**Background**

Hospital and research laboratories still purify much of their DNA and RNA by hand. It is slow, and samples get mixed up. A specialist maker selling through dealers wants a benchtop automated nucleic acid extraction workstation. It is a premium product: clean results and uptime matter more than cost. The maker builds laboratory instruments with its own milling and sheet-metal shop. It cannot carry injection moulds, and one fitter builds each machine without alignment rigs. Volume is 120 a year.

**Goals**

- Purify 1 to 12 samples a run unattended: 250 to 4,000 µL in, 30 to 200 µL out. No sample may pass over another.
- Use the existing disposables, one set per sample:
  - 20 mL syringe: barrel 21 mm outside, 19 mm bore; flange 28 × 2 mm; plunger head 22 × 2 mm
  - tip, 94 mm long
  - silica column in its own 19.2 mm tube
  - three 19.2 mm sample tubes
  - five-well cartridge, 21.4 × 103.4 mm, wells 20 mm apart
  - 11 mm elution tube
- Withstand 400 N on twelve plungers together, and 500 N as twelve tips are seated together.
- Heat samples to 90 °C and columns to 70 °C.
- Disinfect the chamber between runs without wiping.
- Let a dealer's engineer service the drives on site with hand tools.

**Constraints**

- Closed, it fits a bench space 800 mm wide and 800 mm deep. Open, it stays under a shelf 1,000 mm above the bench.
- Mass 100 kg.
- 230 V mains, 500 W.
- A spill of 1.5 litres from the disposables must not reach the drives.
- Opening the chamber stops motion and any harmful radiation, even if the software hangs or one switch fails.
- IEC 61010-1 applies.

**Design reasoning**

**What one lane has to do**

Each sample needs three tubes, a tip, a column, five wells and an elution tube: eleven stations. In one line they span 300 mm. The syringe's 19 mm bore has an area of 284 mm², so 4 mL is 14 mm of plunger stroke, while 30 µL is only 0.11 mm. The plungers share 400 N, or 33 N each. Seating tips is the heavier case, at 500 N.

**Twelve lanes that never cross**

A single pipetting head on a sideways axis would need fewer syringes, but it carries one open tip over the other samples. The brief rules that out. I give every sample its own straight lane and leave out the sideways axis. One bar pulls all twelve plungers, since all samples follow the same protocol.

The 28 mm flanges sit in 28.6 mm pockets. At 34.5 mm pitch, 5.9 mm of metal remains between pockets, and the row is 379.5 mm from first to last.

**The portal moves, the liquids stand still**

A moving tray would need its own 338 mm plus 306 mm of travel. With the 110 mm electrics bay and the front wall that takes about 770 of the 800 mm allowed. It would also shake open liquids and flex the heaters' leads. A moving portal, with its motor, is 257 mm deep and needs 563 mm in all, so the portal moves.

Its rails lie on the base, under the deck, away from hands. The syringes stand only 4 mm from the front rail blocks' centres, so seating tips lifts almost straight on those two blocks: about 250 N each, against a rating of 11.4 kN.

A 1.2 N m stepper drives the portal through 3:1 and a pulley of 15.9 mm radius. At half torque that gives 0.6 × 3 / 0.0159 = 113 N; I rate it at 105 N. Accelerating an estimated 30 kg at 1 m/s² takes 30 N, and the rest covers friction. Shut, the 1 N m brake holds 188 N while syringes are pushed in by hand.

**Pressing on twelve tips**

The head (Z) and the plunger bar (P) each have a drive of the same parts: a 12 × 4 ball screw, a pair of angular contact bearings and the same size of stepper. Half torque gives 0.6 × 2π × 0.9 / 0.004 = 848 N, rated at 800 N. That covers both 500 N and 400 N.

The Z screw stands behind the portal's wall, 191 mm from the syringes. The couple on its rail blocks is 500 × 191 / 119 = 802 N a pair, or 401 N a block. On P it is 400 × 77 / 63 = 489 N a pair. Both are small for size 15 rails.

Two arms carry the syringe holder, with the syringes' axes 108 mm in front of the lift plate. Each takes 250 × 0.108 = 27 N m, which puts about 540 N on its worse M5 screw, well within its clamp load of at least 4 kN.

The rack would sag more than 1 mm as a bare 8 mm plate. A 6 × 64 mm rib beside the tip row, and another beside the columns, cuts that to about 0.06 mm over the 450 mm between the cheeks.

Z travels 109 mm. At the top, a fitted tip's end passes 12 mm above the tallest rim. The lamps set the upper limit.

**One motor for plungers and ejector**

Tips must also come off. A separate ejector motor would add weight and wires to the head. Instead, the last 10 mm of the plunger stroke pushes a sprung bar down. The 76 mm above that still draws more than 20 mL.

**Heat, spills and light**

Two milled aluminium blocks, each with an 80 W mat, hold one row of sample tubes and the row of columns. The sample block weighs about 1 kg, so reaching 90 °C takes at least 1 × 900 × 70 / 80 = 790 s. It has to be switched on early. Phenolic sleeves keep the heat out of the deck.

A loose stainless pan lies under every place a tip can reach. Inside it is 410 × 328 × 13 mm, or 1.7 litres.

Rack and tray are milled from 12 mm plate, which leaves rims 3 mm high round their edges and finger slots. Without rims, liquid would run through the finger slots, land beside the pan and reach the rails and the Y belt. Eleven 8 mm holes in each drain into the pan, and the dowel holes are blind.

For disinfection I choose an 8 W ultraviolet tube behind a lip at the top of the chamber. It needs no liquid and no wiping.

**Getting in, and stopping everything**

The hood swings 90° on gooseneck arms. Two 50 N gas springs hold it open with 1.0 N m to spare out of 6.2 N m; their loss of force with age must be worked out before release. They sit inside the side shells, clear of the portal. A magnetic switch and a plunger switch watch the hood. Each can break the return of the safety relay's coil and of the lamp's ballast by itself, with no processor involved. The relay cuts the motors and closes all three brakes. The plunger bar has its own, as friction alone would not surely stop it: 1 N m holds 1 × 2π / 0.004 = 1,571 N there, above the drive's 800 N.

The 7-inch screen sits low on the front, behind a flap, and tilts up 32° towards the user. The power button stands beside the flap, 7 mm deep in the fascia. Behind the flap, it could only be reached by opening the flap first.

**What 120 a year allows**

Without injection moulds, the covers are sheet aluminium and the two side shells are vacuum-formed ABS. The shells are the same front to rear, so one tool makes both sides. That form asks for draft and generous radii.

Base, wall and lift plate are milled from aluminium plate. The base weighs about 12 kg; in steel it would weigh 36 kg, which the mass target cannot afford. The thick side plates are laser-cut, milled with two pockets 4 mm deep, then drilled in a jig. One plate fits both sides, so the left one's pockets face the portal. Pins, shafts and collars are turned.

With no alignment rig, the left rail of each axis is pushed against dowels. The right rail is set by running its blocks along.

Rails, screws, motors, gas springs, hinges, supply and drivers are bought.

**Wires that move**

Two energy chains feed the portal and the head. Their bends are 28 and 30 mm, so I use flat motor cables 3 mm thick, bent to nine times their thickness. That is tight, and their life needs a test; if they fail, the chains need wider bends. The plunger brake's lead branches off at Z's brake, because the Y chain is full.

**Building and servicing it**

The base gets its castors, rails and Y drive first. The portal is built on the bench with its head, then set on the Y blocks. The deck follows, then side plates, console, hood, electrics and covers.

The Y belt is an open length whose ends are clamped under the deck. With rack, tray and pan out, it is renewed through two openings in the deck, without pulling a shaft. The closed belts run on overhung pulleys and slacken by shifting a motor.

**Check against the brief**

- Twelve samples, no crossing: met by the straight lanes. A full unattended run is to be tested.
- Volumes: 4 mL met. 30 µL is about five full motor steps of 0.02 mm, so accuracy is to be tested, once play and trapped air are worked out.
- Disposables: met at nominal sizes; all have a seat, and the barrels' seats are 0.2 mm wider than the barrels. No other pocket is tighter, but the makers' tolerances must still be obtained.
- 400 N and 500 N: met by calculation for the drives, rated at 800 N, the rail blocks and the holder's arms. The plunger bar, the syringe holder and the rack are to be tested under load.
- 90 °C and 70 °C: to be tested, with warm-up time.
- Disinfection: to be tested. The tube emits 280 to 320 nm, beyond the wavelengths that nucleic acids absorb best, so exposure may be long. The dose must be worked out first; a 254 nm tube would need less.
- Drives serviced on site: to be tested.
- Bench space: met, 710 × 724 mm closed in 800 × 800 mm, which leaves 76 mm for an angled mains plug. Shelf: met, 900 mm open under 1,000 mm.
- Mass: not shown; the estimate is 98 kg of the 100 kg allowed. With roof, rear panel and bulkhead in steel and solid side plates it would be 110 kg: aluminium saves 8.4 kg and the pockets save 3.5 kg. The 2 kg left must cover leads and paint, so both must be added up, and the first machine must be weighed. Any excess must be pocketed out of base and deck.
- Power: met, 15.8 A × 24 V = 379 W before supply losses. At 85% efficiency, usual for such a supply, that is 446 W of the 500 W allowed.
- Spill: to be tested with 1.5 litres. The pan holds 1.7 litres. With liquid 3 mm deep, up to the rims, the eleven holes of rack or tray pass 0.6 × 553 mm² × 243 mm/s, or about 80 mL/s. One lane's share, 1,500 / 12 = 125 mL, drains in about 2 s; a much faster spill would top the rims. The test must also watch the heater blocks' ends, which overhang the pan by 16 mm. If they drip, each needs a raised lip.
- Opening stops motion and lamp: to be tested, with faults. Either switch cuts both, and all three axes have brakes on the same relay.
- IEC 61010-1: to be tested.
- No injection moulds: met, with one vacuum-forming tool. 120 a year: not shown; the hours for one machine must be worked out. Cost: not costed.

Some weak spots remain open. The hood has no handle; the buyer must say if it needs one. There is no separate emergency stop; the risk assessment must show whether the relay's loop needs one. The open hood reaches 229 mm in front of the cabinet, near head height. A soft rubber profile is therefore glued over its free edge, with 5 mm of rubber in front of the hard skin. The motors run without encoders, so a lost step shows only at the next homing. A sensor sees that rack and tray are in, but does not count cartridges. Both gaps can cost samples, so the buyer must be asked about encoders and a cartridge check.

design.py (build123d, millimetres) builds the pieces and their assembly, and ends with product, the parts list, where each made piece names the folder of its shop programs. Its other words: bodies: what moves as one, the first standing still; joins: how the copies of a body hold; joints: a tree, each at 0 in the pose drawn; stops: copies that meet at the end of a range; loops: pins that close a linkage; couples: gears, screws, belts and cables; followers: pushed along until they touch; springs: their two ends; cables: drawn only; order: each copy with the way it comes from, and how far; show: about six seconds of the product at work; yearly: how many are made in a year; spec: the ratings, loads, sizes and flows of such a product; drives: what moves each axis; tools: tool points with their payload. Part 1 of 5:

FILE: design.py
"""Twelve-lane nucleic acid extraction workstation: a portal (Y) carries a head (Z), whose plunger bar (P) works twelve syringes and the tip ejector."""

import functools
import math

from build123d import *


# Cabinet
WIDTH, DEPTH, HEIGHT = 710, 720, 730
FRONT, REAR = -DEPTH / 2, DEPTH / 2
BODY_X, COVER_X = 290, 289.5  # the shells' rims; the covers' edges
SKIRT_Z, SILL_Z, SILL_T = 82, 277, 2
CROWN_R, CORNER_R, COVER_T = 2200, 60, 1.5
CORNER_Y = REAR - CORNER_R
SLOPE = math.degrees(math.asin(CORNER_Y / (CROWN_R - CORNER_R)))
CORNER_Z = HEIGHT - CROWN_R + (CROWN_R - CORNER_R) * math.cos(math.radians(SLOPE))
BASE_Z, BASE_T = 86, 12
BASE_TOP = BASE_Z + BASE_T
SIDE_X, SIDE_T = 281, 8
SIDE_WINDOW = (-285, 230), (118, 272)  # behind each shell, it opens the Y axis for service
SIDE_POCKETS, SIDE_POCKET_DEEP = [((-280, 25), (295, 605)), ((65, 240), (295, 685))], 4  # they save 3.5 kg, and leave the strut's foot its full thickness
CASTOR_X, CASTOR_Y, CASTOR_STEM = 235, (-290, 225), 11.5
SHELL_WALL, SHELL_PLAN_R, SHELL_EDGE_R, SHELL_FOOT_R, SHELL_DROP = 3.6, 1400, 22, 7, 2
SHELL_SHOULDER_Z, SHELL_SHOULDER_R, SHELL_DRAFT, SHELL_TUCK = 590, 320, 4, 18
POST_D, POST_Y, POST_Z = 20, 310, (300, 570)  # the shells' fixing posts
CROSSBAR_Y, CROSSBAR_Z, CROSSBAR = -216, 703, (25, 14)
STRIKE_X, STRIKE_T = 252, 5
SEAL, SEAL_WALL = 12, 1.5  # a hollow sponge strip on the crossbar closes the slot behind the shut hood, and gives way to its weight
VALANCE_X, VALANCE_Y, VALANCE_Z, VALANCE_SLIT = 244, (-225, -165), 678, (298, 2.5)
JAMB_X, JAMB_Y, JAMB_TOP, JAMB_T = 255, -346, 652, 2
BULKHEAD_Y, BULKHEAD_Z, BULKHEAD_T, FLANGE = 250, (198, 713.5), 2, 22
BAY_Z, BAY_T, GLAND_HOLE, GLAND_BORE = 194, 2, 22, 16  # the floor that closes the electrics' bay
GLANDS = {"left": (-225, 325), "portal": (-150, 325), "console": (-60, 325), "right": (165, 325)}  # its cable ways
JAMB_NUTS = [(JAMB_Y + 15, (SILL_Z + JAMB_TOP) / 2 + k * 135) for k in (-1, 0, 1)]
BULKHEAD_NUTS = [(BULKHEAD_Y + 13, z) for z in (230, 435, 640)]
FAN_AT, FAN_PITCH, INLET_AT, INLET_HOLE = (0, 585), 71.5, (-245, 470), (28, 48)  # 80 mm fan, IEC C14 inlet
VENT_SLOT, VENT_PITCH = (60, 4), 9

# Console, screen and flap
PANEL_Y, PANEL_T = -352, 3
TRIM_X, CONSOLE_X = 249.5, 147.5
RECESS_X, RECESS_Y, RECESS_T, RECESS_WING = 97, -318, 2, 140
BUTTON_AT, BUTTON_D, BUTTON_HOLE, BUTTON_RECESS = (175, 160), 30, 30.4, 36  # beside the flap, in a hole in the fascia
CATCH_AT, CATCH_HOLE, CATCH_RIM, CATCH_OUT, CATCH_PLUNGER = (121, 258), (18, 9), 0.5, 7, (13, 5.5)
PORT_X, PORT_WINDOW, USB_Z, LAN_Z = -121.5, (21, 77), 183, 146
LATCH_AT = (-22, 118)
SCREEN_PIVOT, SCREEN_OUT = (-338, 247), 32
HINGE_SCREWS, DRIVER_HOLE = [(SCREEN_PIVOT[0], SCREEN_PIVOT[1] + k) for k in (-11, 11)], 6  # a long driver reaches them from the sides
SCREEN_W, SCREEN_H, SCREEN_TOP, SCREEN_Y, BEZEL_T, CASE_T = 183, 139, 261, -350, 4, 20
GLASS, GLASS_Z, PICTURE = (175, 112), 197, (153, 91)
FLAP_PIVOT, FLAP_OPEN, FLAP_X, FLAP_T, EAR_X, EAR_TOP = (-340, 92), 111, 146, 4, 145, 108
FLAP_PUSH = 0.5  # degrees past shut, which trips the push latch
FLAP_WINDOW, FLAP_WINDOW_Z, FLAP_FRAME_T, FLAP_BORE, HINGE_BORE = (190, 140), 186, 2, 6.2, 5.98

# Hood, drawn shut
HOOD_PIVOT, HOOD_OPEN, HOOD_Z, HOOD_RUN = (-165, 703), 90, 279, 83
SKIN_T, FRAME_T, HOOD_BAR_T, LINER_T = 4, 4, 5, 3
BUSH_SEAT, BUSH_BORE = 11, 8  # of the hood's and the ejector's bushes, reamed
HOOD_BUSH_BORE = 8.1  # pressing closes the acetal to 8.04, which leaves 0.08 on the pivot's 7.96 shoulder
HOOD_FLOAT = 0.4  # end play between each bush's flange and its side plate; the widths across the hood scatter by 0.44 in all
HOOD_TRIM_W = 39.5  # the trims stay 0.6 clear of the shells at either end of that play
HOOD_SWITCH, HOOD_MAGNET, MAGNET_POCKET = (26, 26, 20), (6, 3), 6.1  # behind the left jamb's foot the reed points at a magnet in the hood's lower bar
LIMIT_AT, LIMIT, LIMIT_OFF, LIMIT_OUT, LIMIT_TRAVEL, LIMIT_PIN = (-328, 673), (14, 32, 6.5), 2, 12.5, 5, 3.5  # the shut hood presses this switch's plunger in by 3.2; it switches at 1.5
EDGE_STRIP, EDGE_STRIP_RUN = (9, 5), HOOD_RUN - 9
HOOD_EDGE = (5, 11, 2)  # the soft profile on the free edge: rubber in front of the skin, whole height, and its legs' thickness
HOOD_WINDOW, HOOD_WINDOW_Z = (464, 300), 475
RIB_X, RIB_T, ARM_T = 263.5, 10, 5
ARM_X = RIB_X + RIB_T
ARM_R, ARM_HUB_R, SPOKE_ANGLE = (62, 118), 13, -28
STRUT_X, STRUT_R, STRUT_ANGLE, STRUT_FOOT = 299.7, 74, -66, (210, -205)  # inside the shells; eye and foot from the pivot
STRUT_LONG, STRUT_STROKE, STRUT_EYE_T, STUD_D, STUD_BORE, BUFFER_D = 365, 150, 6, 14, 4.2, 18

# Profile rails, size 15, and their end stops
RAIL_H, RAIL_PITCH, BLOCK_H, BLOCK_L, BLOCK_HOLES = 15, 60, 28, 61.4, 26
COLLAR_D, COLLAR_H, COLLAR_OFF = 12, 10, 14
COLLAR_FOOT, COLLAR_NECK, STOP_BUFFER_BORE = 3, 8.4, 8  # a block passes over the collar's foot, and meets a buffer that is stretched on its neck

# Y axis
Y_RANGE = (-39, 267)  # 3 past the sample tubes and the elution tubes
Y_RAIL_X, Y_RAIL_Y, Y_RAIL_L, Y_BLOCKS = 228, -78, 520, (-262, -125)
CARRIAGE_Z, CARRIAGE_T, CARRIAGE_X, SKID_X, BEAM_Y = BASE_TOP + BLOCK_H, 12, 258, 209, (-151, -89)
CARRIAGE_TOP = CARRIAGE_Z + CARRIAGE_T
BELT_BACK = {3: 0.8, 5: 1.2}  # HTD 3M and 5M: from the pitch line to the back,
BELT_LAND = {3: 0.38, 5: 0.57}  # to the land between the teeth,
BELT_TOOTH = {3: 1.17, 5: 2.06}  # and the teeth's height
SMALL_TEETH, LARGE_TEETH, DRIVE_TEETH = 20, 60, 20
Y_SHAFT_Z = CARRIAGE_TOP + BELT_BACK[5] + DRIVE_TEETH * 5 / math.tau
Y_IDLER_Y, Y_DRIVE_Y, Y_MOTOR_Y = -235, 240, 304.7  # the centres of a 1050 and a 255 belt
CLAMP, CLAMP_Y, CLAMP_TEETH, BELT_GAP = (42, 62, 10), -120, 12, 0.5  # the open belt's two ends meet in the clamp, six teeth of each
PILLOW_X, PILLOW_T, PILLOW_W, PILLOW_TOP = 20, 12, 44, 172
PILLOW_FOOT, PILLOW_FOOT_HOLES, TENSIONER = (68, 92, 12), (52, 72), (36, 12, 12)
PILLOW_Z, TENSIONER_Y = BASE_TOP + PILLOW_FOOT[2], Y_IDLER_Y + PILLOW_FOOT[1] / 2 + 12
SEAT_608, JOURNAL_608 = 21.98, 8.006  # N7 and k5 for a 608 bearing
Y_PULLEY_X, Y_MOTOR_X, Y_BRACKET_T, Y_BRACKET_HOLES = 54, 60, 4, 76

# Portal and Z axis
Z_RANGE = (-39, 70)  # from 1.8 below the tips' seat up to the lamps
UPRIGHT_X, UPRIGHT_T = 246, 10
UPRIGHT_EDGE = [(-294, CARRIAGE_TOP), (-294, 320), (-248, 458), (-248, 639), (-225, 678), (-92, 678), (-92, CARRIAGE_TOP)]
WALL_Y, WALL_T, WALL_Z = -110, 12, (340, 702)
WALL_SCREWS, WALL_PINS = (360, 430, 590, 660), (395, 625)  # in its edges, clear of the cable port
Z_RAIL_X, Z_RAIL_Z, Z_RAIL_L, Z_BLOCKS = 189, 535, 310, (465, 584)
LIFT_T, LIFT_X, LIFT_Z = 12, 215, (368, 618)
LIFT_Y = WALL_Y - BLOCK_H - LIFT_T
Z_CHAIN_W, Y_CHAIN_W, CHAIN_H, CHAIN_PITCH, CHAIN_FOOT, CHAIN_BRACKET_T = 24, 38, 15, 20, 2, 2
Z_CHAIN_X, Z_CHAIN_R, Z_CHAIN_BEND, Z_CHAIN_ENDS = -231, 30, 620, (530, 510)
Y_CHAIN_X, Y_CHAIN_R, Y_CHAIN_BEND, Y_CHAIN_ENDS = -150, 28, -180, (-30, -140)
Y_CHAIN_TOP, CHAIN_SEAT = BASE_TOP + 2 * Y_CHAIN_R, (20, 30)  # its moving end stands so high, on a block
GUARD_Y, GUARD_Z, GUARD_T = (-112, -50), (172, 336), 1.5  # the loom rises behind this angle on the left upright
CHAIN_FACE = WALL_Y - CHAIN_H - 2 * (Z_CHAIN_R + CHAIN_FOOT)
WALL_PORT, SENSOR_PORT_Z, LIFT_PORT = (Z_CHAIN_X, 470), 690, (-100, 484)  # cable ways

# The ball screw drive that Z and P share, from the screw's shoulder
SCREW_D, LEAD, THREAD_L, SCREW_OFF = 12, 4, 160, 31
NUT_D, NUT_FLANGE, NUT_HOLES, NUT_BRACKET = 24, 10, 32 / math.sqrt(2), (40, 30)
SEAT_7000, BEARING_STACK, MOTOR_PLATE_T, MOTOR_OFF, PULLEY_Z = 26, 16, 6, 60, 24.5
BEARING_CAP, CAP_HOLES, CAP_GAP, RING_BORE = (30, 42, 3), (16, 28), 0.4, 21  # the seat is CAP_GAP shorter than the two rings, which may be 0.24 under size: the cap always clamps them
MOTOR_SIDE, MOTOR_L, MOTOR_HOLES, MOTOR_PILOT, BRAKE_L = 56.4, 56, 47.14, 38.1, 36  # NEMA 23
Z_SHOULDER, Z_NUT = 618, 513
P_SCREW_X, P_SHOULDER, P_NUT = 32, 554, 473

# Plunger axis
P_RANGE = (-62, 24)
P_RAIL_X, P_RAIL_Z, P_RAIL_L, P_BLOCKS = 154, 493, 230, (477, 540)
SPACER, SPACER_T, KEY_HOLE = 40, 34, 8
PLUNGER_T, PLUNGER_X, PLUNGER_Z, APRON_X, APRON_Z = 12, 244, (504, 569), 180, 449
PLUNGER_Y = LIFT_Y - BLOCK_H - SPACER_T - PLUNGER_T
LEDGE_X, LEDGE_Y, LEDGE_T, FORK_T = 215, -268, 10, 2
GUSSET_X, GUSSET_T, GUSSET_STEP, GUSSET_BACK = (-194, 0, 194), 12, 20, (22, 12)  # a low foot, and a back that thins toward the top
PUSHER, PUSHER_Z, PUSH_Z = (27, 38, 26), 533, 497
DRIVE_COVER_X, DRIVE_COVER_Y, DRIVE_COVER_Z, DRIVE_COVER_T = 59, -210.5, (568, 604), 1

# Syringe holder and ejector
LANES, LANE_PITCH, LOADED = 12, 34.5, 6
LANE_X = [(k - (LANES - 1) / 2) * LANE_PITCH for k in range(LANES)]
LAND_X = [(k - LANES / 2) * LANE_PITCH for k in range(LANES + 1)]
SYRINGE_Y, BARREL_D, SEAT_W, EJECT_SEAT_W = -258, 21, 21.2, 21.6  # the two bars guide a barrel; the ejector runs clear of it
HEAD_POCKET, FLANGE_POCKET, POCKET_H, FLARE, FLARE_ANGLE = 24, 28.6, 2.2, 1.4, 30  # for the plungers' heads and the barrels' flanges, 2 thick; their mouths flare
STRIP, STRIP_GROOVE, FLANGE_STRIP_Y = (410, 3, 2.5), 3.5, SYRINGE_Y + 12.5  # rubber strips take up the pockets' play
HEAD_GROOVE, FLANGE_GROOVE = 2, 1.8  # their grooves' depths: the strips are squeezed 0.3 and 0.5
HOLDER_Y, BAR_T, WEB_T = -266, 24, 10
WEB_Y = HOLDER_Y + BAR_T
LOWER_Z, UPPER_Z, KEEPER_T, UPPER_X, LOWER_X = (360, 390), (414, 436), 3, 217, 244
GRIP_Z, GRIP_D, GRIP_DEEP, GRIP_BORE, GRIP_CORD = (376, 423), 16, 8, 7, 4  # a barrel squeezes the rings 0.75 on its way in and 0.4 in its seat; they stay 0.4 inside their counterbores
SPOOL_D, SPOOL_BORE, SPOOL_L, SPOOL_FLANGE = 7.2, 4.2, 6, (12, 1)  # each ring sits behind the flange of a spool under its screw, with 1 of room to bulge
BAR_PIN_X, BAR_PIN_UP, POST_SEAT = 212, 7, 3  # dowels locate both bars on the web, and the posts' ends the ejector bar
WINDOW, WINDOW_Z = (50, 20), 402
HOLDER_ARM_X, HOLDER_ARM = 190, (15, 60)
EJECT, EJECT_X, EJECT_Y, EJECT_TOP = 10, 230.5, -254, 445
EJECTOR_Z, EJECTOR_END_Z, SLEEVE_W, SLEEVE_Z, SLEEVE_FLOOR, SLEEVE_R = 345, 341, 25, (327, 347), 3, 3
BUSH_TOP, POST_HEAD = 406, 4
SPRING_D, SPRING_WIRE, SPRING_COILS, SPRING_FREE = 13.6, 1.2, 6, 45
SPRING_FITTED = EJECT_TOP - POST_HEAD - BUSH_TOP

# Deck
DECK_X, DECK_Y, DECK_Z, DECK_T = 235, (-314, 212), 180, 8
DECK_TOP = DECK_Z + DECK_T
RACK_RIM, DRAIN_D, DOWEL_DEEP = (2, 3), 8, 6.5  # rack and tray keep a spill inside their rims, and drain it into the pan
DECK_POST_D, INSULATOR_D, DOWEL_HOLE = 20, 12, 4.2
DECK_POSTS = [(s * x, y) for x, y in ((185, -285), (95, 198)) for s in (-1, 1)]
RACK_TOP, RACK_T, RACK_Y, TRAY_Y, CHEEK_T = 282, 8, (-314, -133), (-131, 24), 10
ROW_Y, ROW_HOLE = [SYRINGE_Y + 36 * k for k in range(-1, 4)], 20
CARTRIDGE_Y, CARTRIDGE, WELL_PITCH, ELUTION_Y = -68, (22, 104), 20, 6
PAN_X, PAN_Y, PAN_H, PAN_T = 206, (-312, 18), 14, 1
HEATER, HEATER_Z, HEATER_Y, HEATER_SCREW_X, MAT = (444, 24, 48), 210, (ROW_Y[0], ROW_Y[-1]), 214, (390, 40, 1.5)
TUBE_WELL, COLUMN_WELL = (19.5, 45, 6), (19.5, 31, 12)  # the drill, how deep its point goes, and the hole right through
RACK_RIB_X, RACK_RIB_Y, RACK_RIB_H, RACK_RIB_T, RACK_LEG_X, RACK_LEG_H = 216, (-272, -172), 64, 6, (186, 200), 83
HANDLE, HANDLE_X, HANDLE_Y, HANDLE_DEEP = (16, 70), 215, (ROW_Y[2], -53), 45  # finger slots in rack and tray, notches in the cheeks
TRAY_FOOT, TRAY_FEET = (12, 50), [(s * HANDLE_X, y) for y in (-116, 9) for s in (-1, 1)]
DOWELS = [(s * (DECK_X - CHEEK_T / 2), y) for y in (-290, 10) for s in (-1, 1)]  # far off their middles: rack and tray seat one way round only

# Electrics on the bulkhead, (x, z)
SUPPLY_AT, DRIVER_X, DRIVER_Z, FUSE_AT, RELAY_AT, BALLAST_AT = (-140, 285), (45, 130, 215), 285, (-10, 450), (50, 450), (190, 450)
BOARD_AT, BOARD, BOARD_T, BOARD_HOLES, STANDOFF = (-130, 450), (170, 120), 1.6, [(x, s * y) for x, y in ((-80, 55), (2, 37), (80, 55)) for s in (-1, 1)], 10
BOARD_PLUGS = {"supply": (64, -48), "front heater": (42, -48), "rear heater": (20, -48), "Y home": (0, -48), "Z home": (-15, -48), "P home": (-30, -48), "tray": (-45, -48), "brake": (-60, -48),
               "hood": (64, 48), "limit": (74, 30), "lamp": (50, 48), "fan": (36, 48), "display": (18, 48), "USB": (-2, 48), "network": (-22, 48), "ballast": (-40, 48), "relay": (-58, 48),
               "Y driver": (-70, -20), "Z driver": (-70, 0), "P driver": (-70, 20)}
BASE_EARTH, SIDE_EARTH, ROOF_EARTH = (-190, 300, BASE_TOP), (330, 610), (-120, 280)  # earth points, masked from the coat; (y, z) on the side plates, (x, y) on the roof
BOND_X, BOND_Z = 215, 650  # the bulkhead's studs for the side plates' and the roof's leads
GROMMET_AT, SCREEN_CABLE_Z, RECESS_CABLE_Z = (-200, 685), 232, 155
UV_Y, UV_Z, UV_L, LED_Y = -203, 691, 288, -176

X, Y, Z = Vector(1, 0, 0), Vector(0, 1, 0), Vector(0, 0, 1)
SIDES = (-1, 1)
FROM_FOOT = (Align.CENTER, Align.CENTER, Align.MIN)
FLARE_DEEP = FLARE / math.tan(math.radians(FLARE_ANGLE))


# ---------------------------------------------------------------- planes, places and sketches
def level(z):
    return Plane.XY.offset(z)


def facing(y):
    """A plane seen from the front: x across, z up, extruding toward the front."""
    return Plane.XZ.offset(-y)


def profile(x):
    """A plane seen from the right: y across, z up, extruding toward the right."""
    return Plane.YZ.offset(x)


def at(point, way=Z, across=None):
    return Plane(origin=Vector(point), z_dir=way, x_dir=across or (Y if abs(Vector(way).X) > 0.9 else X)).location


def swung(pivot, angle):
    return Pos(0, *pivot) * Rot(angle, 0, 0) * Pos(0, -pivot[0], -pivot[1])


def polar(r, angle, centre=(0, 0)):
    return centre[0] + r * math.cos(math.radians(angle)), centre[1] + r * math.sin(math.radians(angle))


def square(pitch, centre=(0, 0), other=None):
    return [(centre[0] + a * pitch / 2, centre[1] + b * (other or pitch) / 2) for a in SIDES for b in SIDES]


def block(xs, ys, zs, mode=Mode.ADD):
    with Locations((sum(xs) / 2, sum(ys) / 2, sum(zs) / 2)):
        Box(abs(xs[1] - xs[0]), abs(ys[1] - ys[0]), abs(zs[1] - zs[0]), mode=mode)


def patch(us, vs, r=0, mode=Mode.ADD):
    size = abs(us[1] - us[0]), abs(vs[1] - vs[0])
    with Locations((sum(us) / 2, sum(vs) / 2)):
        RectangleRounded(*size, r, mode=mode) if r else Rectangle(*size, mode=mode)


def nearest(sketch, *points):
    return [sketch.vertices().sort_by_distance((*p, 0))[0] for p in points]


def strip(path, t, r):
    """The section of sheet, t thick, folded along a middle line with the inner radius r."""
    points = [Vector(p) for p in path]
    normals = [(b - a).normalized().cross(Z) for a, b in zip(points, points[1:])]
    mitres = [normals[0], *((m + n) / (1 + m.dot(n)) for m, n in zip(normals, normals[1:])), normals[-1]]
    right, left = ([tuple(p + m * (s * t / 2))[:2] for p, m in zip(points, mitres)] for s in (1, -1))
    with BuildSketch(mode=Mode.PRIVATE) as section:
        Polygon(*right, *left[::-1], align=None)
        for k in range(1, len(points) - 1):
            inner, outer = (left, right) if normals[k - 1].cross(normals[k]).Z > 0 else (right, left)
            fillet(nearest(section, inner[k]), r)
            fillet(nearest(section, outer[k]), r + t)
    return section.sketch


def seats(width, xs=tuple(LANE_X), y=SYRINGE_Y, mode=Mode.SUBTRACT):
    """Cuts a seat that is open to the front in each lane."""
    with Locations(*[(x, y - 15) for x in xs]):
        SlotCenterToCenter(30, width, rotation=90, mode=mode)


def flares(width, z):
    """Lead-ins round the mouths of a row of pockets, from y = 0 back; z: 1 off the face that they lead on to."""
    with BuildPart(mode=Mode.PRIVATE) as mouths:
        with BuildSketch(Plane((0, 0, z), x_dir=X, z_dir=Y)):
            with Locations(*[(x, 0) for x in LANE_X]):
                SlotCenterToCenter(width - 2, 2 * (1 + FLARE))
        extrude(amount=FLARE_DEEP, taper=FLARE_ANGLE)
    return mouths.part


def lead_in(y, z, way):
    """Flares the front edge at (y, z) of a strip that lies above it, or with way = -1 below it."""
    with BuildSketch(profile(0), mode=Mode.PRIVATE) as wedge:
        Polygon((y, z), (y + FLARE_DEEP, z), (y, z + way * FLARE), align=None)
    extrude(profile(0) * wedge.sketch_local, amount=BODY_X, both=True, mode=Mode.SUBTRACT)


def turned(*outline):
    """A round piece from its (radius, height) outline."""
    with BuildPart(mode=Mode.PRIVATE) as part:
        with BuildSketch(Plane.XZ):
            Polygon(*outline, align=None)
        revolve(axis=Axis.Z)
    return part.part


def sleeve(outer, bore, length):
    return turned((bore / 2, 0), (outer / 2, 0), (outer / 2, length), (bore / 2, length))


def side_outline(inset, bottom):
    """The cabinet seen from the side: upright ends, round corners and a crowned top."""
    y, top = REAR - inset, polar(CORNER_R - inset, 90 - SLOPE, (CORNER_Y, CORNER_Z))
    with BuildSketch(mode=Mode.PRIVATE) as outline:
        with BuildLine():
            Polyline((-y, CORNER_Z), (-y, bottom), (y, bottom), (y, CORNER_Z))
            RadiusArc((y, CORNER_Z), top, inset - CORNER_R)
            ThreePointArc(top, (0, HEIGHT - inset), (-top[0], top[1]))
            RadiusArc((-top[0], top[1]), (-y, CORNER_Z), inset - CORNER_R)
        make_face()
    return outline.sketch


def hood_top(inset, run):
    """(y, z) on the hood's sloping top: inset under its outside, run behind its bend."""
    return polar(run, SLOPE, polar(CORNER_R - inset, 90 + SLOPE, (-CORNER_Y, CORNER_Z)))


def hood_section(inset, t, bottom, run=HOOD_RUN):
    middle = inset + t / 2
    knee = CORNER_Z + (CORNER_R - middle) * math.tan(math.radians(45 - SLOPE / 2))
    return strip([(FRONT + middle, bottom), (FRONT + middle, knee), hood_top(middle, run)], t, CORNER_R - inset - t)


def on_arm(y, z):
    return HOOD_PIVOT[0] + y, HOOD_PIVOT[1] + z


HOOD = swung(HOOD_PIVOT, -HOOD_OPEN)
SCREEN = swung(SCREEN_PIVOT, -SCREEN_OUT)
FLAP = swung(FLAP_PIVOT, FLAP_OPEN)
HOOD_OUT = Vector(0, *polar(1, 90 + SLOPE))
P_DRIVE = Pos(P_SCREW_X, LIFT_Y - SCREW_OFF, P_SHOULDER)
Z_DRIVE = Pos(0, WALL_Y + WALL_T + SCREW_OFF, Z_SHOULDER) * Rot(0, 0, 180)
STOP_OFF = ARM_HUB_R + BUFFER_D / 2
HOOD_STOP = polar(math.hypot(40, STOP_OFF), SPOKE_ANGLE - HOOD_OPEN - math.degrees(math.atan2(STOP_OFF, 40)), HOOD_PIVOT)
STRUT_EYE = polar(STRUT_R, STRUT_ANGLE)
STUD_END, WASHER_T = STRUT_X + STRUT_EYE_T / 2 + 0.2, 0.8


# ---------------------------------------------------------------- screws, and the holes that they need
PITCH = {3: 0.5, 4: 0.7, 5: 0.8, 6: 1.0, 12: 1.75}
CLEAR = {3: 3.4, 4: 4.5, 5: 5.5}
COUNTERBORE = {3: 6.5, 4: 8, 5: 10}
KEY = {"cap": {3: 2.5, 4: 3, 5: 4}, "button": {3: 2, 4: 2.5}, "flat": {3: 2, 4: 2.5, 5: 3}, "set": {4: 2}}
CAP_HEAD, BUTTON_HEAD, FLAT_HEAD = {3: 5.5, 4: 7, 5: 8.5}, {3: (5.7, 1.65), 4: (7.6, 2.2)}, {3: 6.72, 4: 8.96, 5: 11.2}
STANDARD = {"cap": "ISO4762", "button": "ISO7380", "flat": "ISO10642", "set": "ISO4026", "hex": "ISO4017"}
HEX_HEAD = {5: (8, 3.5)}
CLINCH = {3: (4.2, 6.3, 1.5), 4: (5.4, 7.9, 2)}  # self-clinching nuts: hole, body and height
POINT = math.tan(math.radians(31))  # a 118 degree drill's point, over its radius
PIN_D, PIN_SEAT, PIN_SLIP = 4, 3.98, 4.02  # dowels, and their reamed holes: pressed into one piece, sliding in the other
PIN_SLOT = (5.5, 4.04)  # the second dowel of a pair slides into a slot that points at the first: their distance may be 0.7 off
EDGE_BREAK = 0.3  # on the cut edges of sheet that a hand meets
SCREWS, PINS, UNDRILLED, HOLES, SLOTS = {}, {}, {}, {}, {}  # the sets of screws and dowels; for each piece as it is built, its shape before their holes, and those holes and slots


def screws(name, kind, d, length, spots, through, into, grip, body="frame", sunk=0, bore=None, thru=0, clinch=False, lift=0):
    """A set of like screws. spots: (point on the face where each enters, its way); grip: from there to the tapped piece;
    sunk: the counterbore's depth; thru: the tapped piece's thickness, if the thread runs right through; clinch: that piece is too thin
    to tap, and has a self-clinching nut on its far side; lift: the height of a spool under the head. kind None: only the holes."""
    SCREWS[name] = dict(kind=kind, d=d, length=length, spots=[(Vector(p), Vector(w)) for p, w in spots], through=through, into=into, grip=grip,
                        body=body, sunk=sunk, bore=bore or COUNTERBORE.get(d), thru=thru, clinch=clinch, lift=lift, piece=kind and f"{kind.capitalize()} screw M{d}x{length}")


def pins(name, spots, into, mate=None, body="frame", length=16, proud=8, slot=None):
    """A set of dowels. spots: (point on the face that each stands on, its way into that piece); mate: the piece that slides on to them;
    slot: the way from the first dowel of each pair to the second, if the mate takes the second in a slot."""
    PINS[name] = dict(spots=[(Vector(p), Vector(w)) for p, w in spots], into=into, mate=mate, body=body, length=length, proud=proud, slot=slot)


def datum_pins(name, spots, into, body="frame"):
    """Short dowels, against which a rail, a block or a foot is pushed while its screws are tightened."""
    pins(name, spots, into, None, body, 12, 3.5)


def going(way, points):
    return [(p, way) for p in points]


def inward(x, points):
    """From both sides toward the middle, at (y, z); a negative x goes outward from the middle."""
    return [((s * x, y, z), X * (-s)) for s in SIDES for y, z in points]


def moved(place, spots):
    return [((place * Pos(p)).position, (place * Pos(w)).position - place.position) for p, w in spots]


def rail_holes(length, middle=0):
    count = int((length - 12) // RAIL_PITCH) + 1
    return [middle + (k - (count - 1) / 2) * RAIL_PITCH for k in range(count)]


def stop_places(blocks, travel):
    reach = BLOCK_L / 2 + COLLAR_D / 2
    return blocks[0] + travel[0] - reach, blocks[1] + travel[1] + reach


def thread_depth(row):
    return row["thru"] or round(row["length"] + row["sunk"] - row["grip"] + 1.5 * PITCH[row["d"]], 1)


def tap_drill(d, depth):
    """The drill for a blind thread, and how deep it goes at its full diameter."""
    return round(d - PITCH[d], 1), round(depth + 1.5 * PITCH[d] + 0.1, 1)


def spots_in(name, box, row, depth):
    """Where a set of screws meets a piece, in the piece's own coordinates, whichever copy they meet."""
    found = {}
    for place in PIECES[name]["places"]:
        for p, w in moved(place.inverse(), row["spots"]):
            probes = [p + w * k for k in depth]
            if any(all(lo - 0.01 < v < hi + 0.01 for lo, v, hi in zip(box.min, q, box.max)) for q in probes):
                found[tuple(round(v, 2) + 0 for v in (*p, *w))] = p, w
    return found.values()


def dowel_slot(depth):
    with BuildPart(mode=Mode.PRIVATE) as slot:
        with BuildSketch(level(-0.05)):
            SlotOverall(*PIN_SLOT)
        extrude(amount=depth + 0.05)
    return slot.part


def screw_holes(part, name):
    """Drills, counterbores, countersinks, taps and reams the piece that is being built, for each set of screws or dowels that names it."""
    box, tools, UNDRILLED[name], HOLES[name], SLOTS[name] = part.part.bounding_box(), [], part.part, [], []
    for row in SCREWS.values():
        d, grip = row["d"], row["grip"]
        if name in row["through"]:
            r, first = CLEAR[d] / 2, name == row["through"][0]
            mouth = [(r, -0.2)]
            if first and row["sunk"]:
                mouth = [(row["bore"] / 2, -0.2), (row["bore"] / 2, row["sunk"]), (r, row["sunk"])]
            elif first and row["kind"] == "flat":
                mouth = [(FLAT_HEAD[d] / 2 + 0.2, -0.2), (r, FLAT_HEAD[d] / 2 - r)]
            tool = turned((0, -0.2), *mouth, (r, grip + 0.05), (0, grip + 0.05))
            for p, w in spots_in(name, box, row, [grip * k / 10 + 0.05 for k in range(10)] + [grip - 0.05]):
                tools.append(at(p, w) * tool)
                HOLES[name].append(dict(at=p, way=w, d=2 * r, depth=grip, thru=True, sunk=row["sunk"] * first, bore=row["bore"], cone=FLAT_HEAD[d] if first and row["kind"] == "flat" else 0))
        if name == row["into"] and row["clinch"]:
            r, t = CLINCH[d][0] / 2, row["thru"]
            for p, w in spots_in(name, box, row, [grip + 0.5]):
                tools.append(at(p + w * grip, w) * turned((0, -0.05), (r, -0.05), (r, t + 0.05), (0, t + 0.05)))
                HOLES[name].append(dict(at=p + w * grip, way=w, d=2 * r, depth=t, thru=True, clinch=True))
        elif name == row["into"]:
            depth = thread_depth(row)
            core, drilled = tap_drill(d, depth)
            floor = [(d / 2, depth + 0.05), (0, depth + 0.05)] if row["thru"] else [(d / 2, depth), (core / 2, depth), (core / 2, drilled), (0, drilled + POINT * core / 2)]
            tool = turned((0, -0.05), (d / 2, -0.05), *floor)
            for p, w in spots_in(name, box, row, [grip + 0.5]):
                tools.append(at(p + w * grip, w) * tool)
                HOLES[name].append(dict(at=p + w * grip, way=w, d=core, depth=depth if row["thru"] else drilled, thru=bool(row["thru"]), tap=d, thread=depth))
    for row in PINS.values():
        in_holes, in_slots = (row["spots"][::2], row["spots"][1::2]) if row["slot"] else (row["spots"], [])
        for piece, spots, s, d, reach in ((row["into"], row["spots"], 1, PIN_SEAT, row["length"] - row["proud"]), (row["mate"], in_holes, -1, PIN_SLIP, row["proud"]), (row["mate"], in_slots, -1, PIN_SLOT[1], row["proud"])):
            for p, w in spots_in(name, box, {"spots": spots}, [s / 2]) if piece == name else []:
                thick = abs(box.size.dot(w))
                thru = thick < reach + 3
                depth = thick if thru else reach + 1
                if spots is in_slots:
                    tools.append(at(p, w * s, row["slot"]) * dowel_slot(depth + 0.05 * thru))
                    SLOTS[name].append(dict(at=p, along=row["slot"], depth=depth, thru=thru))
                else:
                    tools.append(at(p, w * s) * turned((0, -0.05), (d / 2, -0.05), (d / 2, depth + 0.05 * thru), (0, depth + (0.05 if thru else POINT * d / 2))))
                    HOLES[name].append(dict(at=p, way=w * s, d=PIN_D - 0.2, depth=depth, thru=thru, ream=d))
    for tool in tools if len(tools) < 2 else [tools]:
        add(tool, mode=Mode.SUBTRACT)


def break_edges(part, name, t, but=math.inf):
    """Breaks the laser-cut edges of the sheet that is being built, t thick, on both its faces; but: a height at which they stay square."""
    blank, normals = UNDRILLED.setdefault(name, part.part), {}
    for face in blank.faces():
        for edge in face.edges():
            normals.setdefault(edge, []).append(face.normal_at(edge @ 0.5))
    cut = [edge @ 0.5 for edge, (a, *others) in normals.items() if others and abs(a.dot(others[0])) < 0.1 and abs(edge.length - t) > 0.01 and not edge.is_closed]
    chamfer([edge for edge in part.edges() if any((edge @ 0.5 - p).length < 0.01 < abs(p.Z - but) for p in cut)], EDGE_BREAK)


OUT = SIDE_X + SIDE_T
INSIDE = SKIN_T + FRAME_T
HOOD_BAR_Z = HOOD_Z + 21
Y_STOPS = [(s * (Y_RAIL_X - COLLAR_OFF), y, BASE_TOP) for s in SIDES for y in stop_places(Y_BLOCKS, Y_RANGE)]
Z_STOPS = [(s * (Z_RAIL_X - COLLAR_OFF), WALL_Y, z) for s in SIDES for z in stop_places(Z_BLOCKS, Z_RANGE)]
P_STOPS = [(s * (P_RAIL_X - COLLAR_OFF), LIFT_Y, z) for s in SIDES for z in stop_places(P_BLOCKS, P_RANGE)]
P_BLOCK_AT = [(s * P_RAIL_X, z) for s in SIDES for z in P_BLOCKS]
HOME_OFF = 12  # each sensor sees its rail block over the last 8 mm of the travel
Y_HOME = (Y_RAIL_X - 23, Y_BLOCKS[0] + Y_RANGE[0] - HOME_OFF, BASE_TOP)
Z_HOME = (Z_RAIL_X + 23, WALL_Y, Z_BLOCKS[1] + Z_RANGE[1] + HOME_OFF)
P_HOME = (P_RAIL_X - 23, LIFT_Y, P_BLOCKS[1] + P_RANGE[1] + HOME_OFF)
TRAY_SENSOR_AT, TRAY_SENSOR, TRAY_EYE_Y, TRAY_EYE_DEEP = (-207, 294), (42, 48, 9), -198, 3
TRAY_EYE_Z = RACK_TOP - RACK_T / 2  # the eye looks at the edges of rack and tray from 5 away as the portal runs by, and over the cheek where one is missing
HOOD_SWITCH_AT = (JAMB_Y + 2 * JAMB_T + HOOD_SWITCH[0] / 2, HOOD_BAR_Z)
MAGNET_AT = (JAMB_T + HOOD_SWITCH[2] / 2 - SIDE_X, FRONT + INSIDE + HOOD_BAR_T, HOOD_BAR_Z)  # on the reed's axis, 5 from its nose; it drops out before the hood has swung 2 degrees
RAIL_DATUM, BLOCK_DATUM = 7.5 + PIN_D / 2, 17 + PIN_D / 2  # the left rails and blocks are the masters; the right rails are set by running the blocks along

# cabinet
screws("castors", None, 12, CASTOR_STEM, going(Z, [(s * CASTOR_X, y, BASE_Z) for s in SIDES for y in CASTOR_Y]), [], "Base", 0, thru=BASE_T)
screws("side plates", "cap", 5, 20, inward(OUT, [(y, BASE_Z + BASE_T / 2) for y in (-305, -150, 0, 150, 305)]), ["Side plate"], "Base", SIDE_T)
screws("crossbar", "cap", 4, 20, inward(OUT, [(CROSSBAR_Y + k, CROSSBAR_Z + CROSSBAR[1] / 2) for k in (12, 20)]), ["Side plate"], "Crossbar", SIDE_T)
screws("strike plates", "flat", 3, 10, going(Y, [(s * x, CROSSBAR_Y - STRIKE_T, CROSSBAR_Z + CROSSBAR[1] / 2) for s in SIDES for x in (259, 273)]), ["Strike plate"], "Crossbar", STRIKE_T)
screws("valance", "button", 4, 8, going(Z, [(x, CROSSBAR_Y + 14, CROSSBAR_Z - COVER_T) for x in (-215, 215)]), ["Valance"], "Crossbar", COVER_T)
screws("ultraviolet lamp", "cap", 3, 12, going(Z, [(s * (UV_L / 2 + 19), UV_Y, CROSSBAR_Z - COVER_T - 3) for s in SIDES]), ["Lamp holder", "Valance"], "Crossbar", 3 + COVER_T)
screws("white lamp", "button", 3, 8, going(Z, [(s * 194, LED_Y, CROSSBAR_Z - COVER_T - 4) for s in SIDES]), ["White lamp"], "Valance", 4, thru=COVER_T, clinch=True)
screws("jambs", "button", 4, 12, inward(OUT, JAMB_NUTS), ["Side plate"], "Jamb", SIDE_T, thru=JAMB_T, clinch=True)
screws("bulkhead", "button", 4, 12, inward(OUT, BULKHEAD_NUTS), ["Side plate"], "Bulkhead", SIDE_T, thru=BULKHEAD_T, clinch=True)
screws("bay floor", "button", 4, 8, going(Y, [(x, BULKHEAD_Y - BAY_T, BULKHEAD_Z[0] + 12) for x in (-255, -85, 85, 255)]), ["Bay floor"], "Bulkhead", BAY_T, thru=BULKHEAD_T, clinch=True)
for hand, s in (("Left", -1), ("Right", 1)):
    screws(f"{hand} console", "cap", 4, 14, going(X * -s, [(s * OUT, PANEL_Y + 17, z) for z in (115, 167, 219)]), ["Side plate"], f"{hand} console panel", SIDE_T, thru=PANEL_T, clinch=True)
    screws(f"{hand} trim", "cap", 3, 6, going(-Y, [(s * (TRIM_X + 10), PANEL_Y + PANEL_T, (SKIRT_Z + SILL_Z) / 2 + k * 65) for k in SIDES]), [f"{hand} console panel"], "Corner trim", PANEL_T)
screws("shells", "cap", 5, 20, inward(-SIDE_X, [(s * POST_Y, z) for s in SIDES for z in POST_Z]), ["Side plate"], "Shell post", SIDE_T)
screws("roof", "button", 4, 10, [((s * (OUT - SIDE_T / 2), *polar(CROWN_R, a, (0, HEIGHT - CROWN_R))), (0, *polar(-1, a))) for s in SIDES for a in (93.5, 90, 86.5, 83)], ["Roof"], "Side plate", COVER_T)
screws("rear panel", "button", 4, 10, going(-Y, [(s * (OUT - SIDE_T / 2), REAR, z) for s in SIDES for z in (120, 290, 460, 630)]), ["Rear panel"], "Side plate", COVER_T)
screws("console bar", "button", 4, 10, inward(RECESS_X + RECESS_T, [(PANEL_Y + 18, BASE_Z + 8)]), ["Recess"], "Console bar", RECESS_T)
screws("console bar front", "button", 3, 6, going(Y, [(s * (RECESS_X - 5), PANEL_Y, BASE_Z + 8) for s in SIDES]), [], "Console bar", 0)
screws("screen hinges", "button", 3, 6, inward(RECESS_X + RECESS_T + 2, HINGE_SCREWS), ["Screen hinge"], "Recess", 2, thru=RECESS_T, clinch=True)
screws("screen stops", "cap", 4, 6, going(Y, [(s * 70, RECESS_Y, SCREEN_PIVOT[1] - 0.3) for s in SIDES]), [], "Recess", 0, thru=RECESS_T, clinch=True)  # the case tips back on their heads
screws("flap pivots", None, 5, 8, inward(-EAR_X - 0.5, [FLAP_PIVOT]), [], "Base", 0)

# hood
screws("hood pivots", None, 6, 8, inward(-SIDE_X, [HOOD_PIVOT]), [], "Side plate", 0, thru=SIDE_T)
screws("strut feet", "cap", 4, 25, inward(STUD_END + WASHER_T, [on_arm(*STRUT_FOOT)]), [], "Side plate", STUD_END + WASHER_T - OUT, thru=SIDE_T)
screws("strut eyes", "cap", 4, 30, moved(HOOD, inward(STUD_END + WASHER_T, [on_arm(*STRUT_EYE)])), [], "Hood arm", STUD_END + WASHER_T - ARM_X - ARM_T, "hood", thru=ARM_T)
screws("hood stops", "cap", 5, 16, inward(OUT, [HOOD_STOP]), ["Side plate"], "Hood stop", SIDE_T, thru=COLLAR_H)
screws("hood switch", "cap", 3, 25, going(-X, [(JAMB_T + HOOD_SWITCH[2] - SIDE_X, JAMB_NUTS[0][0], HOOD_BAR_Z + k * 8) for k in SIDES]), ["Hood switch", "Jamb"], "Side plate", HOOD_SWITCH[2] + JAMB_T, sunk=3.2, thru=SIDE_T)
screws("limit switch", "flat", 3, 10, going(-X, [(LIMIT[2] - SIDE_X, LIMIT_AT[0], LIMIT_AT[1] + k) for k in (-10, 4)]), ["Limit switch"], "Side plate", LIMIT[2], thru=SIDE_T)
screws("hood ribs", "flat", 3, 10, moved(HOOD, going(Y, [(s * (ARM_X - RIB_T / 2), FRONT + SKIN_T, z) for s in SIDES for z in (335, 480, 625)])), ["Hood frame"], "Hood rib", FRAME_T, "hood", thru=JAMB_Y - FRONT - INSIDE)
screws("hood rib tops", "flat", 3, 10, moved(HOOD, going(-HOOD_OUT, [(s * (ARM_X - RIB_T / 2), *hood_top(SKIN_T, run)) for s in SIDES for run in (29, 73)])), ["Hood frame"], "Hood rib", FRAME_T, "hood")
screws("hood arms", "cap", 5, 16, moved(HOOD, inward(-RIB_X, [hood_top(INSIDE + 11, run) for run in (18, 40, 62)])), ["Hood rib"], "Hood arm", RIB_T, "hood", thru=ARM_T)
screws("hood bar", "button", 3, 8, moved(HOOD, going(-Y, [(k * 82, FRONT + INSIDE + HOOD_BAR_T, HOOD_BAR_Z) for k in range(-2, 3)])), ["Hood bar"], "Hood frame", HOOD_BAR_T, "hood", thru=FRAME_T)
screws("hood liner", "button", 3, 6, moved(HOOD, going(HOOD_OUT, [(x, *hood_top(INSIDE + LINER_T, run)) for xs, run in (((-180, -90, 90, 180), 32), ((-135, 0, 135), 48)) for x in xs])), ["Hood liner"], "Hood frame", LINER_T, "hood", thru=FRAME_T)
screws("hood blocks", "cap", 3, 8, moved(HOOD, going(HOOD_OUT, [(s * (RIB_X - 10), *hood_top(INSIDE + 8, HOOD_RUN - 9)) for s in SIDES])), ["Hood block"], "Hood frame", 8, "hood", sunk=3, thru=FRAME_T)

# Y axis
screws("Y rails", "cap", 4, 16, going(-Z, [(s * Y_RAIL_X, y, BASE_TOP + RAIL_H) for s in SIDES for y in rail_holes(Y_RAIL_L, Y_RAIL_Y)]), ["Y rail"], "Base", RAIL_H, sunk=5.3, bore=7.5)
screws("Y stops", "cap", 4, 16, going(-Z, [(x, y, z + COLLAR_H) for x, y, z in Y_STOPS]), [], "Base", COLLAR_H)
screws("Y home", "cap", 3, 16, going(-Z, [(*Y_HOME[:2], BASE_TOP + 10)]), ["Home sensor"], "Base", 10)
screws("Y blocks", "cap", 4, 16, going(-Z, [(*p, CARRIAGE_TOP) for s in SIDES for y in Y_BLOCKS for p in square(BLOCK_HOLES, (s * Y_RAIL_X, y))]), ["Carriage"], "Rail block", CARRIAGE_T, "portal", thru=5)
for end, y in (("drive", Y_DRIVE_Y), ("idler", Y_IDLER_Y)):
    screws(f"{end} pillows", "cap", 5, 16, going(Z, [(*p, BASE_TOP) for p in square(2 * PILLOW_X + PILLOW_T, (0, y), 28)]), ["Pillow foot"], "Pillow", PILLOW_FOOT[2], sunk=5.5)
    screws(f"{end} foot", "cap", 5, 20, going(-Z, [(*p, PILLOW_Z) for p in square(PILLOW_FOOT_HOLES[0], (0, y), PILLOW_FOOT_HOLES[1])]), [], "Base", PILLOW_FOOT[2], thru=BASE_T)
datum_pins("pillow feet", going(-Z, [(-(PILLOW_FOOT[0] + PIN_D) / 2, y + k * 36, BASE_TOP) for y in (Y_DRIVE_Y, Y_IDLER_Y) for k in SIDES] + [(0, Y_DRIVE_Y - (PILLOW_FOOT[1] + PIN_D) / 2, BASE_TOP)]), "Base")
screws("tensioner", "cap", 4, 20, going(-Z, [(k * 12, TENSIONER_Y, BASE_TOP + TENSIONER[2]) for k in SIDES]), ["Tensioner"], "Base", TENSIONER[2], thru=BASE_T)
JACK_AT = Vector(0, TENSIONER_Y + TENSIONER[1] / 2, BASE_TOP + TENSIONER[2] / 2)  # the jack screw pushes the idler's foot forward, and tightens the Y belt
screws("jack", "cap", 5, 30, [(JACK_AT + Y * 12, -Y)], [], "Tensioner", 12, thru=TENSIONER[1])
screws("Y bracket", "cap", 5, 12, going(-Z, [(Y_MOTOR_X + 24, Y_MOTOR_Y + k * Y_BRACKET_HOLES / 2, BASE_TOP + Y_BRACKET_T) for k in SIDES]), [], "Base", Y_BRACKET_T, thru=BASE_T)
screws("Y motor", "cap", 4, 10, going(-X, [(Y_MOTOR_X + 5, *p) for p in square(MOTOR_HOLES, (Y_MOTOR_Y, Y_SHAFT_Z))]), [], "Y motor bracket", 5, thru=Y_BRACKET_T)
screws("belt clamp", "cap", 4, 20, going(-Z, [(*p, CARRIAGE_TOP + CLAMP[2]) for p in square(31, (0, CLAMP_Y), 36)]), ["Belt clamp"], "Carriage", CLAMP[2], "portal", thru=CARRIAGE_T)
screws("Y chain foot", "flat", 3, 8, going(-Z, [(Y_CHAIN_X + k * 5, Y_CHAIN_ENDS[0] + 10, BASE_TOP + 2) for k in SIDES]), ["Y chain end"], "Base", 2)
screws("Y chain head", "flat", 3, 25, going(-Z, [(Y_CHAIN_X + k * 5, Y_CHAIN_ENDS[1] + 10, Y_CHAIN_TOP + 2) for k in SIDES]), ["Y chain end", "Chain seat"], "Carriage", Y_CHAIN_TOP + 2 - CARRIAGE_TOP, "portal", thru=CARRIAGE_T)
datum_pins("Y rail", going(-Z, [(-Y_RAIL_X - RAIL_DATUM, Y_RAIL_Y + k * 180, BASE_TOP) for k in (-1, 0, 1)]), "Base")
datum_pins("Y blocks", going(Z, [(-Y_RAIL_X - BLOCK_DATUM, y, CARRIAGE_Z) for y in Y_BLOCKS]), "Carriage", "portal")

# portal and head
for hand, s in (("Left", -1), ("Right", 1)):
    screws(f"{hand} wall", "flat", 5, 25, going(X * -s, [(s * (UPRIGHT_X + UPRIGHT_T), WALL_Y + WALL_T / 2, z) for z in WALL_SCREWS]), [f"{hand} upright"], "Wall", UPRIGHT_T, "portal")
    screws(f"{hand} upright", "cap", 5, 25, going(Z, [(s * (UPRIGHT_X + UPRIGHT_T / 2), y, CARRIAGE_Z) for y in (-284, -224, -164, -104)]), ["Carriage"], f"{hand} upright", CARRIAGE_T, "portal")
    pins(f"{hand} wall", going(X * -s, [(s * UPRIGHT_X, WALL_Y + WALL_T / 2, z) for z in WALL_PINS]), "Wall", f"{hand} upright", "portal", slot=Z)
    pins(f"{hand} upright", going(Z, [(s * (UPRIGHT_X + UPRIGHT_T / 2), y, CARRIAGE_TOP) for y in (-244, -144)]), f"{hand} upright", "Carriage", "portal", slot=Y)
screws("loom guard", "button", 4, 10, going(-X, [(GUARD_T - UPRIGHT_X, GUARD_Y[0] + 8, z) for z in (GUARD_Z[0] + 16, GUARD_Z[1] - 16)]), ["Loom guard"], "Left upright", GUARD_T, "portal", thru=UPRIGHT_T)
datum_pins("Z rail", going(Y, [(-Z_RAIL_X - RAIL_DATUM, WALL_Y, Z_RAIL_Z + k * 120) for k in SIDES]), "Wall", "portal")
datum_pins("Z blocks", going(-Y, [(-Z_RAIL_X - BLOCK_DATUM, LIFT_Y + LIFT_T, z) for z in Z_BLOCKS]), "Lift plate", "head")
datum_pins("P rail", going(Y, [(-P_RAIL_X - RAIL_DATUM, LIFT_Y, P_RAIL_Z + k * 60) for k in SIDES]), "Lift plate", "head")
screws("tray sensor", "cap", 3, 12, going(-X, [(TRAY_SENSOR[2] - UPRIGHT_X, TRAY_SENSOR_AT[0] - 9, z) for z in (TRAY_EYE_Z, TRAY_EYE_Z + 18)]), ["Tray sensor"], "Left upright", TRAY_SENSOR[2], "portal", 3.2, thru=UPRIGHT_T)
screws("Z rails", "cap", 4, 16, going(Y, [(s * Z_RAIL_X, WALL_Y - RAIL_H, z) for s in SIDES for z in rail_holes(Z_RAIL_L, Z_RAIL_Z)]), ["Z rail"], "Wall", RAIL_H, "portal", 5.3, 7.5)

screws("Z stops", "cap", 4, 16, going(Y, [(x, y - COLLAR_H, z) for x, y, z in Z_STOPS]), [], "Wall", COLLAR_H, "portal")
screws("Z home", "cap", 3, 16, going(Y, [(Z_HOME[0], WALL_Y - 10, Z_HOME[2])]), ["Home sensor"], "Wall", 10, "portal")
screws("Z chain foot", "flat", 3, 8, going(Y, [(Z_CHAIN_X + k * 5, WALL_Y - 2, Z_CHAIN_ENDS[0] - 10) for k in SIDES]), ["Z chain end"], "Wall", 2, "portal")
screws("Z chain head", "flat", 3, 6, going(-Y, [(Z_CHAIN_X + k * 5, CHAIN_FACE + 2, Z_CHAIN_ENDS[1] - 10) for k in SIDES]), ["Z chain end"], "Chain bracket", 2, "head", thru=CHAIN_BRACKET_T, clinch=True)
screws("Z blocks", "cap", 4, 12, going(Y, [(x, LIFT_Y, z) for s in SIDES for k in Z_BLOCKS for x, z in square(BLOCK_HOLES, (s * Z_RAIL_X, k))]), ["Lift plate"], "Rail block", LIFT_T, "head", 4.5, thru=5)
screws("Z nut bracket", "cap", 4, 16, going(Y, [(x, LIFT_Y, z) for x, z in square(29, (0, Z_NUT + NUT_BRACKET[1] / 2), 14)]), ["Lift plate"], "Z nut bracket", LIFT_T, "head", 4.5)
screws("chain bracket", "button", 3, 8, going(X, [(-LIFT_X - 2, LIFT_Y + LIFT_T / 2, Z_CHAIN_ENDS[1] - 10 + k * 6) for k in SIDES]), ["Chain bracket"], "Lift plate", 2, "head")
screws("P rails", "cap", 4, 16, going(Y, [(s * P_RAIL_X, LIFT_Y - RAIL_H, z) for s in SIDES for z in rail_holes(P_RAIL_L, P_RAIL_Z)]), ["P rail"], "Lift plate", RAIL_H, "head", 5.3, 7.5)
screws("P stops", "cap", 4, 16, going(Y, [(x, y - COLLAR_H, z) for x, y, z in P_STOPS]), [], "Lift plate", COLLAR_H, "head")
screws("P home", "cap", 3, 16, going(Y, [(P_HOME[0], LIFT_Y - 10, P_HOME[2])]), ["Home sensor"], "Lift plate", 10, "head")
for axis, place, plate, still, moving, nut in (("Z", Z_DRIVE, "Wall", "portal", "head", Z_NUT - Z_SHOULDER), ("P", P_DRIVE, "Lift plate", "head", "plungers", P_NUT - P_SHOULDER)):
    screws(f"{axis} bearing block", "cap", 5, 60, moved(place, going(Y, [(k * 20, -18, 7) for k in SIDES])), ["Bearing block"], plate, SCREW_OFF + 18, still, thru=12)
    screws(f"{axis} bearing cap", "flat", 3, 10, moved(place, going(Z, [(*p, -BEARING_CAP[2]) for p in square(CAP_HOLES[0], other=CAP_HOLES[1])])), ["Bearing cap"], "Bearing block", BEARING_CAP[2] + CAP_GAP, still)  # 0.4 N m each: 2600 N on the rings
    screws(f"{axis} foot block", "cap", 5, 55, moved(place, going(Y, [(k * 18, -15, -THREAD_L - 6) for k in SIDES])), ["Foot block"], plate, SCREW_OFF + 15, still, thru=12)
    screws(f"{axis} motor plate", "cap", 4, 16, moved(place, going(-Z, [(*p, BEARING_STACK + MOTOR_PLATE_T) for p in square(26, (0, 5.5), 35)])), ["Motor plate"], "Bearing block", MOTOR_PLATE_T, still)
    screws(f"{axis} motor", "cap", 4, 10, moved(place, going(Z, [(*p, BEARING_STACK - 5) for p in square(MOTOR_HOLES, (-MOTOR_OFF, 0))])), [], "Motor plate", 5, still, thru=MOTOR_PLATE_T)
    screws(f"{axis} cover", "button", 3, 6, moved(place * Pos(-P_SCREW_X, 0), inward(DRIVE_COVER_X, [(0, BEARING_STACK + MOTOR_PLATE_T / 2)])), ["Drive cover"], "Motor plate", DRIVE_COVER_T, still)
    screws(f"{axis} nut", "cap", 4, 20, moved(place, going(Z, [(*p, nut - NUT_FLANGE) for p in square(NUT_HOLES)])), ["Ball nut"], f"{axis} nut bracket", NUT_FLANGE, moving)

# plunger bar
PLUNGER_BACK = PLUNGER_Y + PLUNGER_T
screws("spacers", "cap", 4, 16, going(Y, [(x, PLUNGER_BACK, z) for c in P_BLOCK_AT for x, z in square(BLOCK_HOLES, c)]), ["Spacer"], "Rail block", SPACER_T, "plungers", 22, thru=5)
screws("plunger plate", "cap", 4, 16, going(Y, [(x, PLUNGER_Y, z) for c in P_BLOCK_AT for x, z in (polar(BLOCK_HOLES / 2, a, c) for a in range(0, 360, 90))]), ["Plunger plate"], "Spacer", PLUNGER_T, "plungers", 4.5)
screws("P nut bracket", "cap", 4, 16, going(Y, [(x, PLUNGER_Y, z) for x, z in square(29, (P_SCREW_X, P_NUT + NUT_BRACKET[1] / 2), 14)]), ["Plunger plate"], "P nut bracket", PLUNGER_T, "plungers", 4.5)
pins("P nut bracket", going(-Y, [(P_SCREW_X + s * 14.5, PLUNGER_BACK, P_NUT + NUT_BRACKET[1] / 2) for s in SIDES]), "Plunger plate", "P nut bracket", "plungers", proud=6.5, slot=X)
screws("ledge", "flat", 4, 20, going(-Y, [(x, PLUNGER_BACK, PLUNGER_Z[0] + LEDGE_T / 2 + 0.5) for x in LAND_X[1::2]]), ["Plunger plate"], "Ledge", PLUNGER_T, "plungers")
screws("gussets", "flat", 4, 20, going(-Y, [(x, PLUNGER_BACK, PLUNGER_Z[0] + k) for x in GUSSET_X for k in (30, 46)]), ["Plunger plate"], "Gusset", PLUNGER_T, "plungers")
screws("gusset feet", "button", 3, 20, going(Z, [(x, PLUNGER_Y - 12, PLUNGER_Z[0] - FORK_T) for x in GUSSET_X]), ["Fork strip", "Ledge"], "Gusset", FORK_T + LEDGE_T, "plungers")
screws("fork strip", "button", 3, 8, going(Z, [(s * k * LANE_PITCH, PLUNGER_Y - 12, PLUNGER_Z[0] - FORK_T) for s in SIDES for k in (2, 4)]), ["Fork strip"], "Ledge", FORK_T, "plungers")
screws("pushers", "cap", 3, 40, going(Y, [(x, PLUNGER_Y - PUSHER[1], z) for s in SIDES for x, z in square(17, (s * EJECT_X, PUSHER_Z), 13)]), ["Pusher"], "Plunger plate", PUSHER[1], "plungers", 4)
screws("push screws", "hex", 5, 55, going(Z, [(s * EJECT_X, EJECT_Y, PUSH_Z + HEX_HEAD[5][1]) for s in SIDES]), [], "Pusher", PUSHER_Z - PUSHER[2] / 2 - PUSH_Z - HEX_HEAD[5][1], "plungers", thru=PUSHER[2])

# holder and ejector
screws("holder arms", "cap", 5, 25, going(-Y, [(s * HOLDER_ARM_X, LIFT_Y + LIFT_T, WINDOW_Z + k * 12) for s in SIDES for k in SIDES]), ["Lift plate"], "Holder arm", LIFT_T, "head")
screws("holder web", "cap", 5, 16, going(Y, [(s * HOLDER_ARM_X, WEB_Y, WINDOW_Z + k * 24) for s in SIDES for k in SIDES]), ["Holder web"], "Holder arm", WEB_T, "head", 5.5)
pins("holder arms", going(Y, [(s * HOLDER_ARM_X, LIFT_Y, WINDOW_Z) for s in SIDES]), "Lift plate", "Holder arm", "head")
pins("holder web", going(Y, [(s * HOLDER_ARM_X, WEB_Y + WEB_T, WINDOW_Z - 14.5) for s in SIDES]), "Holder arm", "Holder web", "head", slot=X)
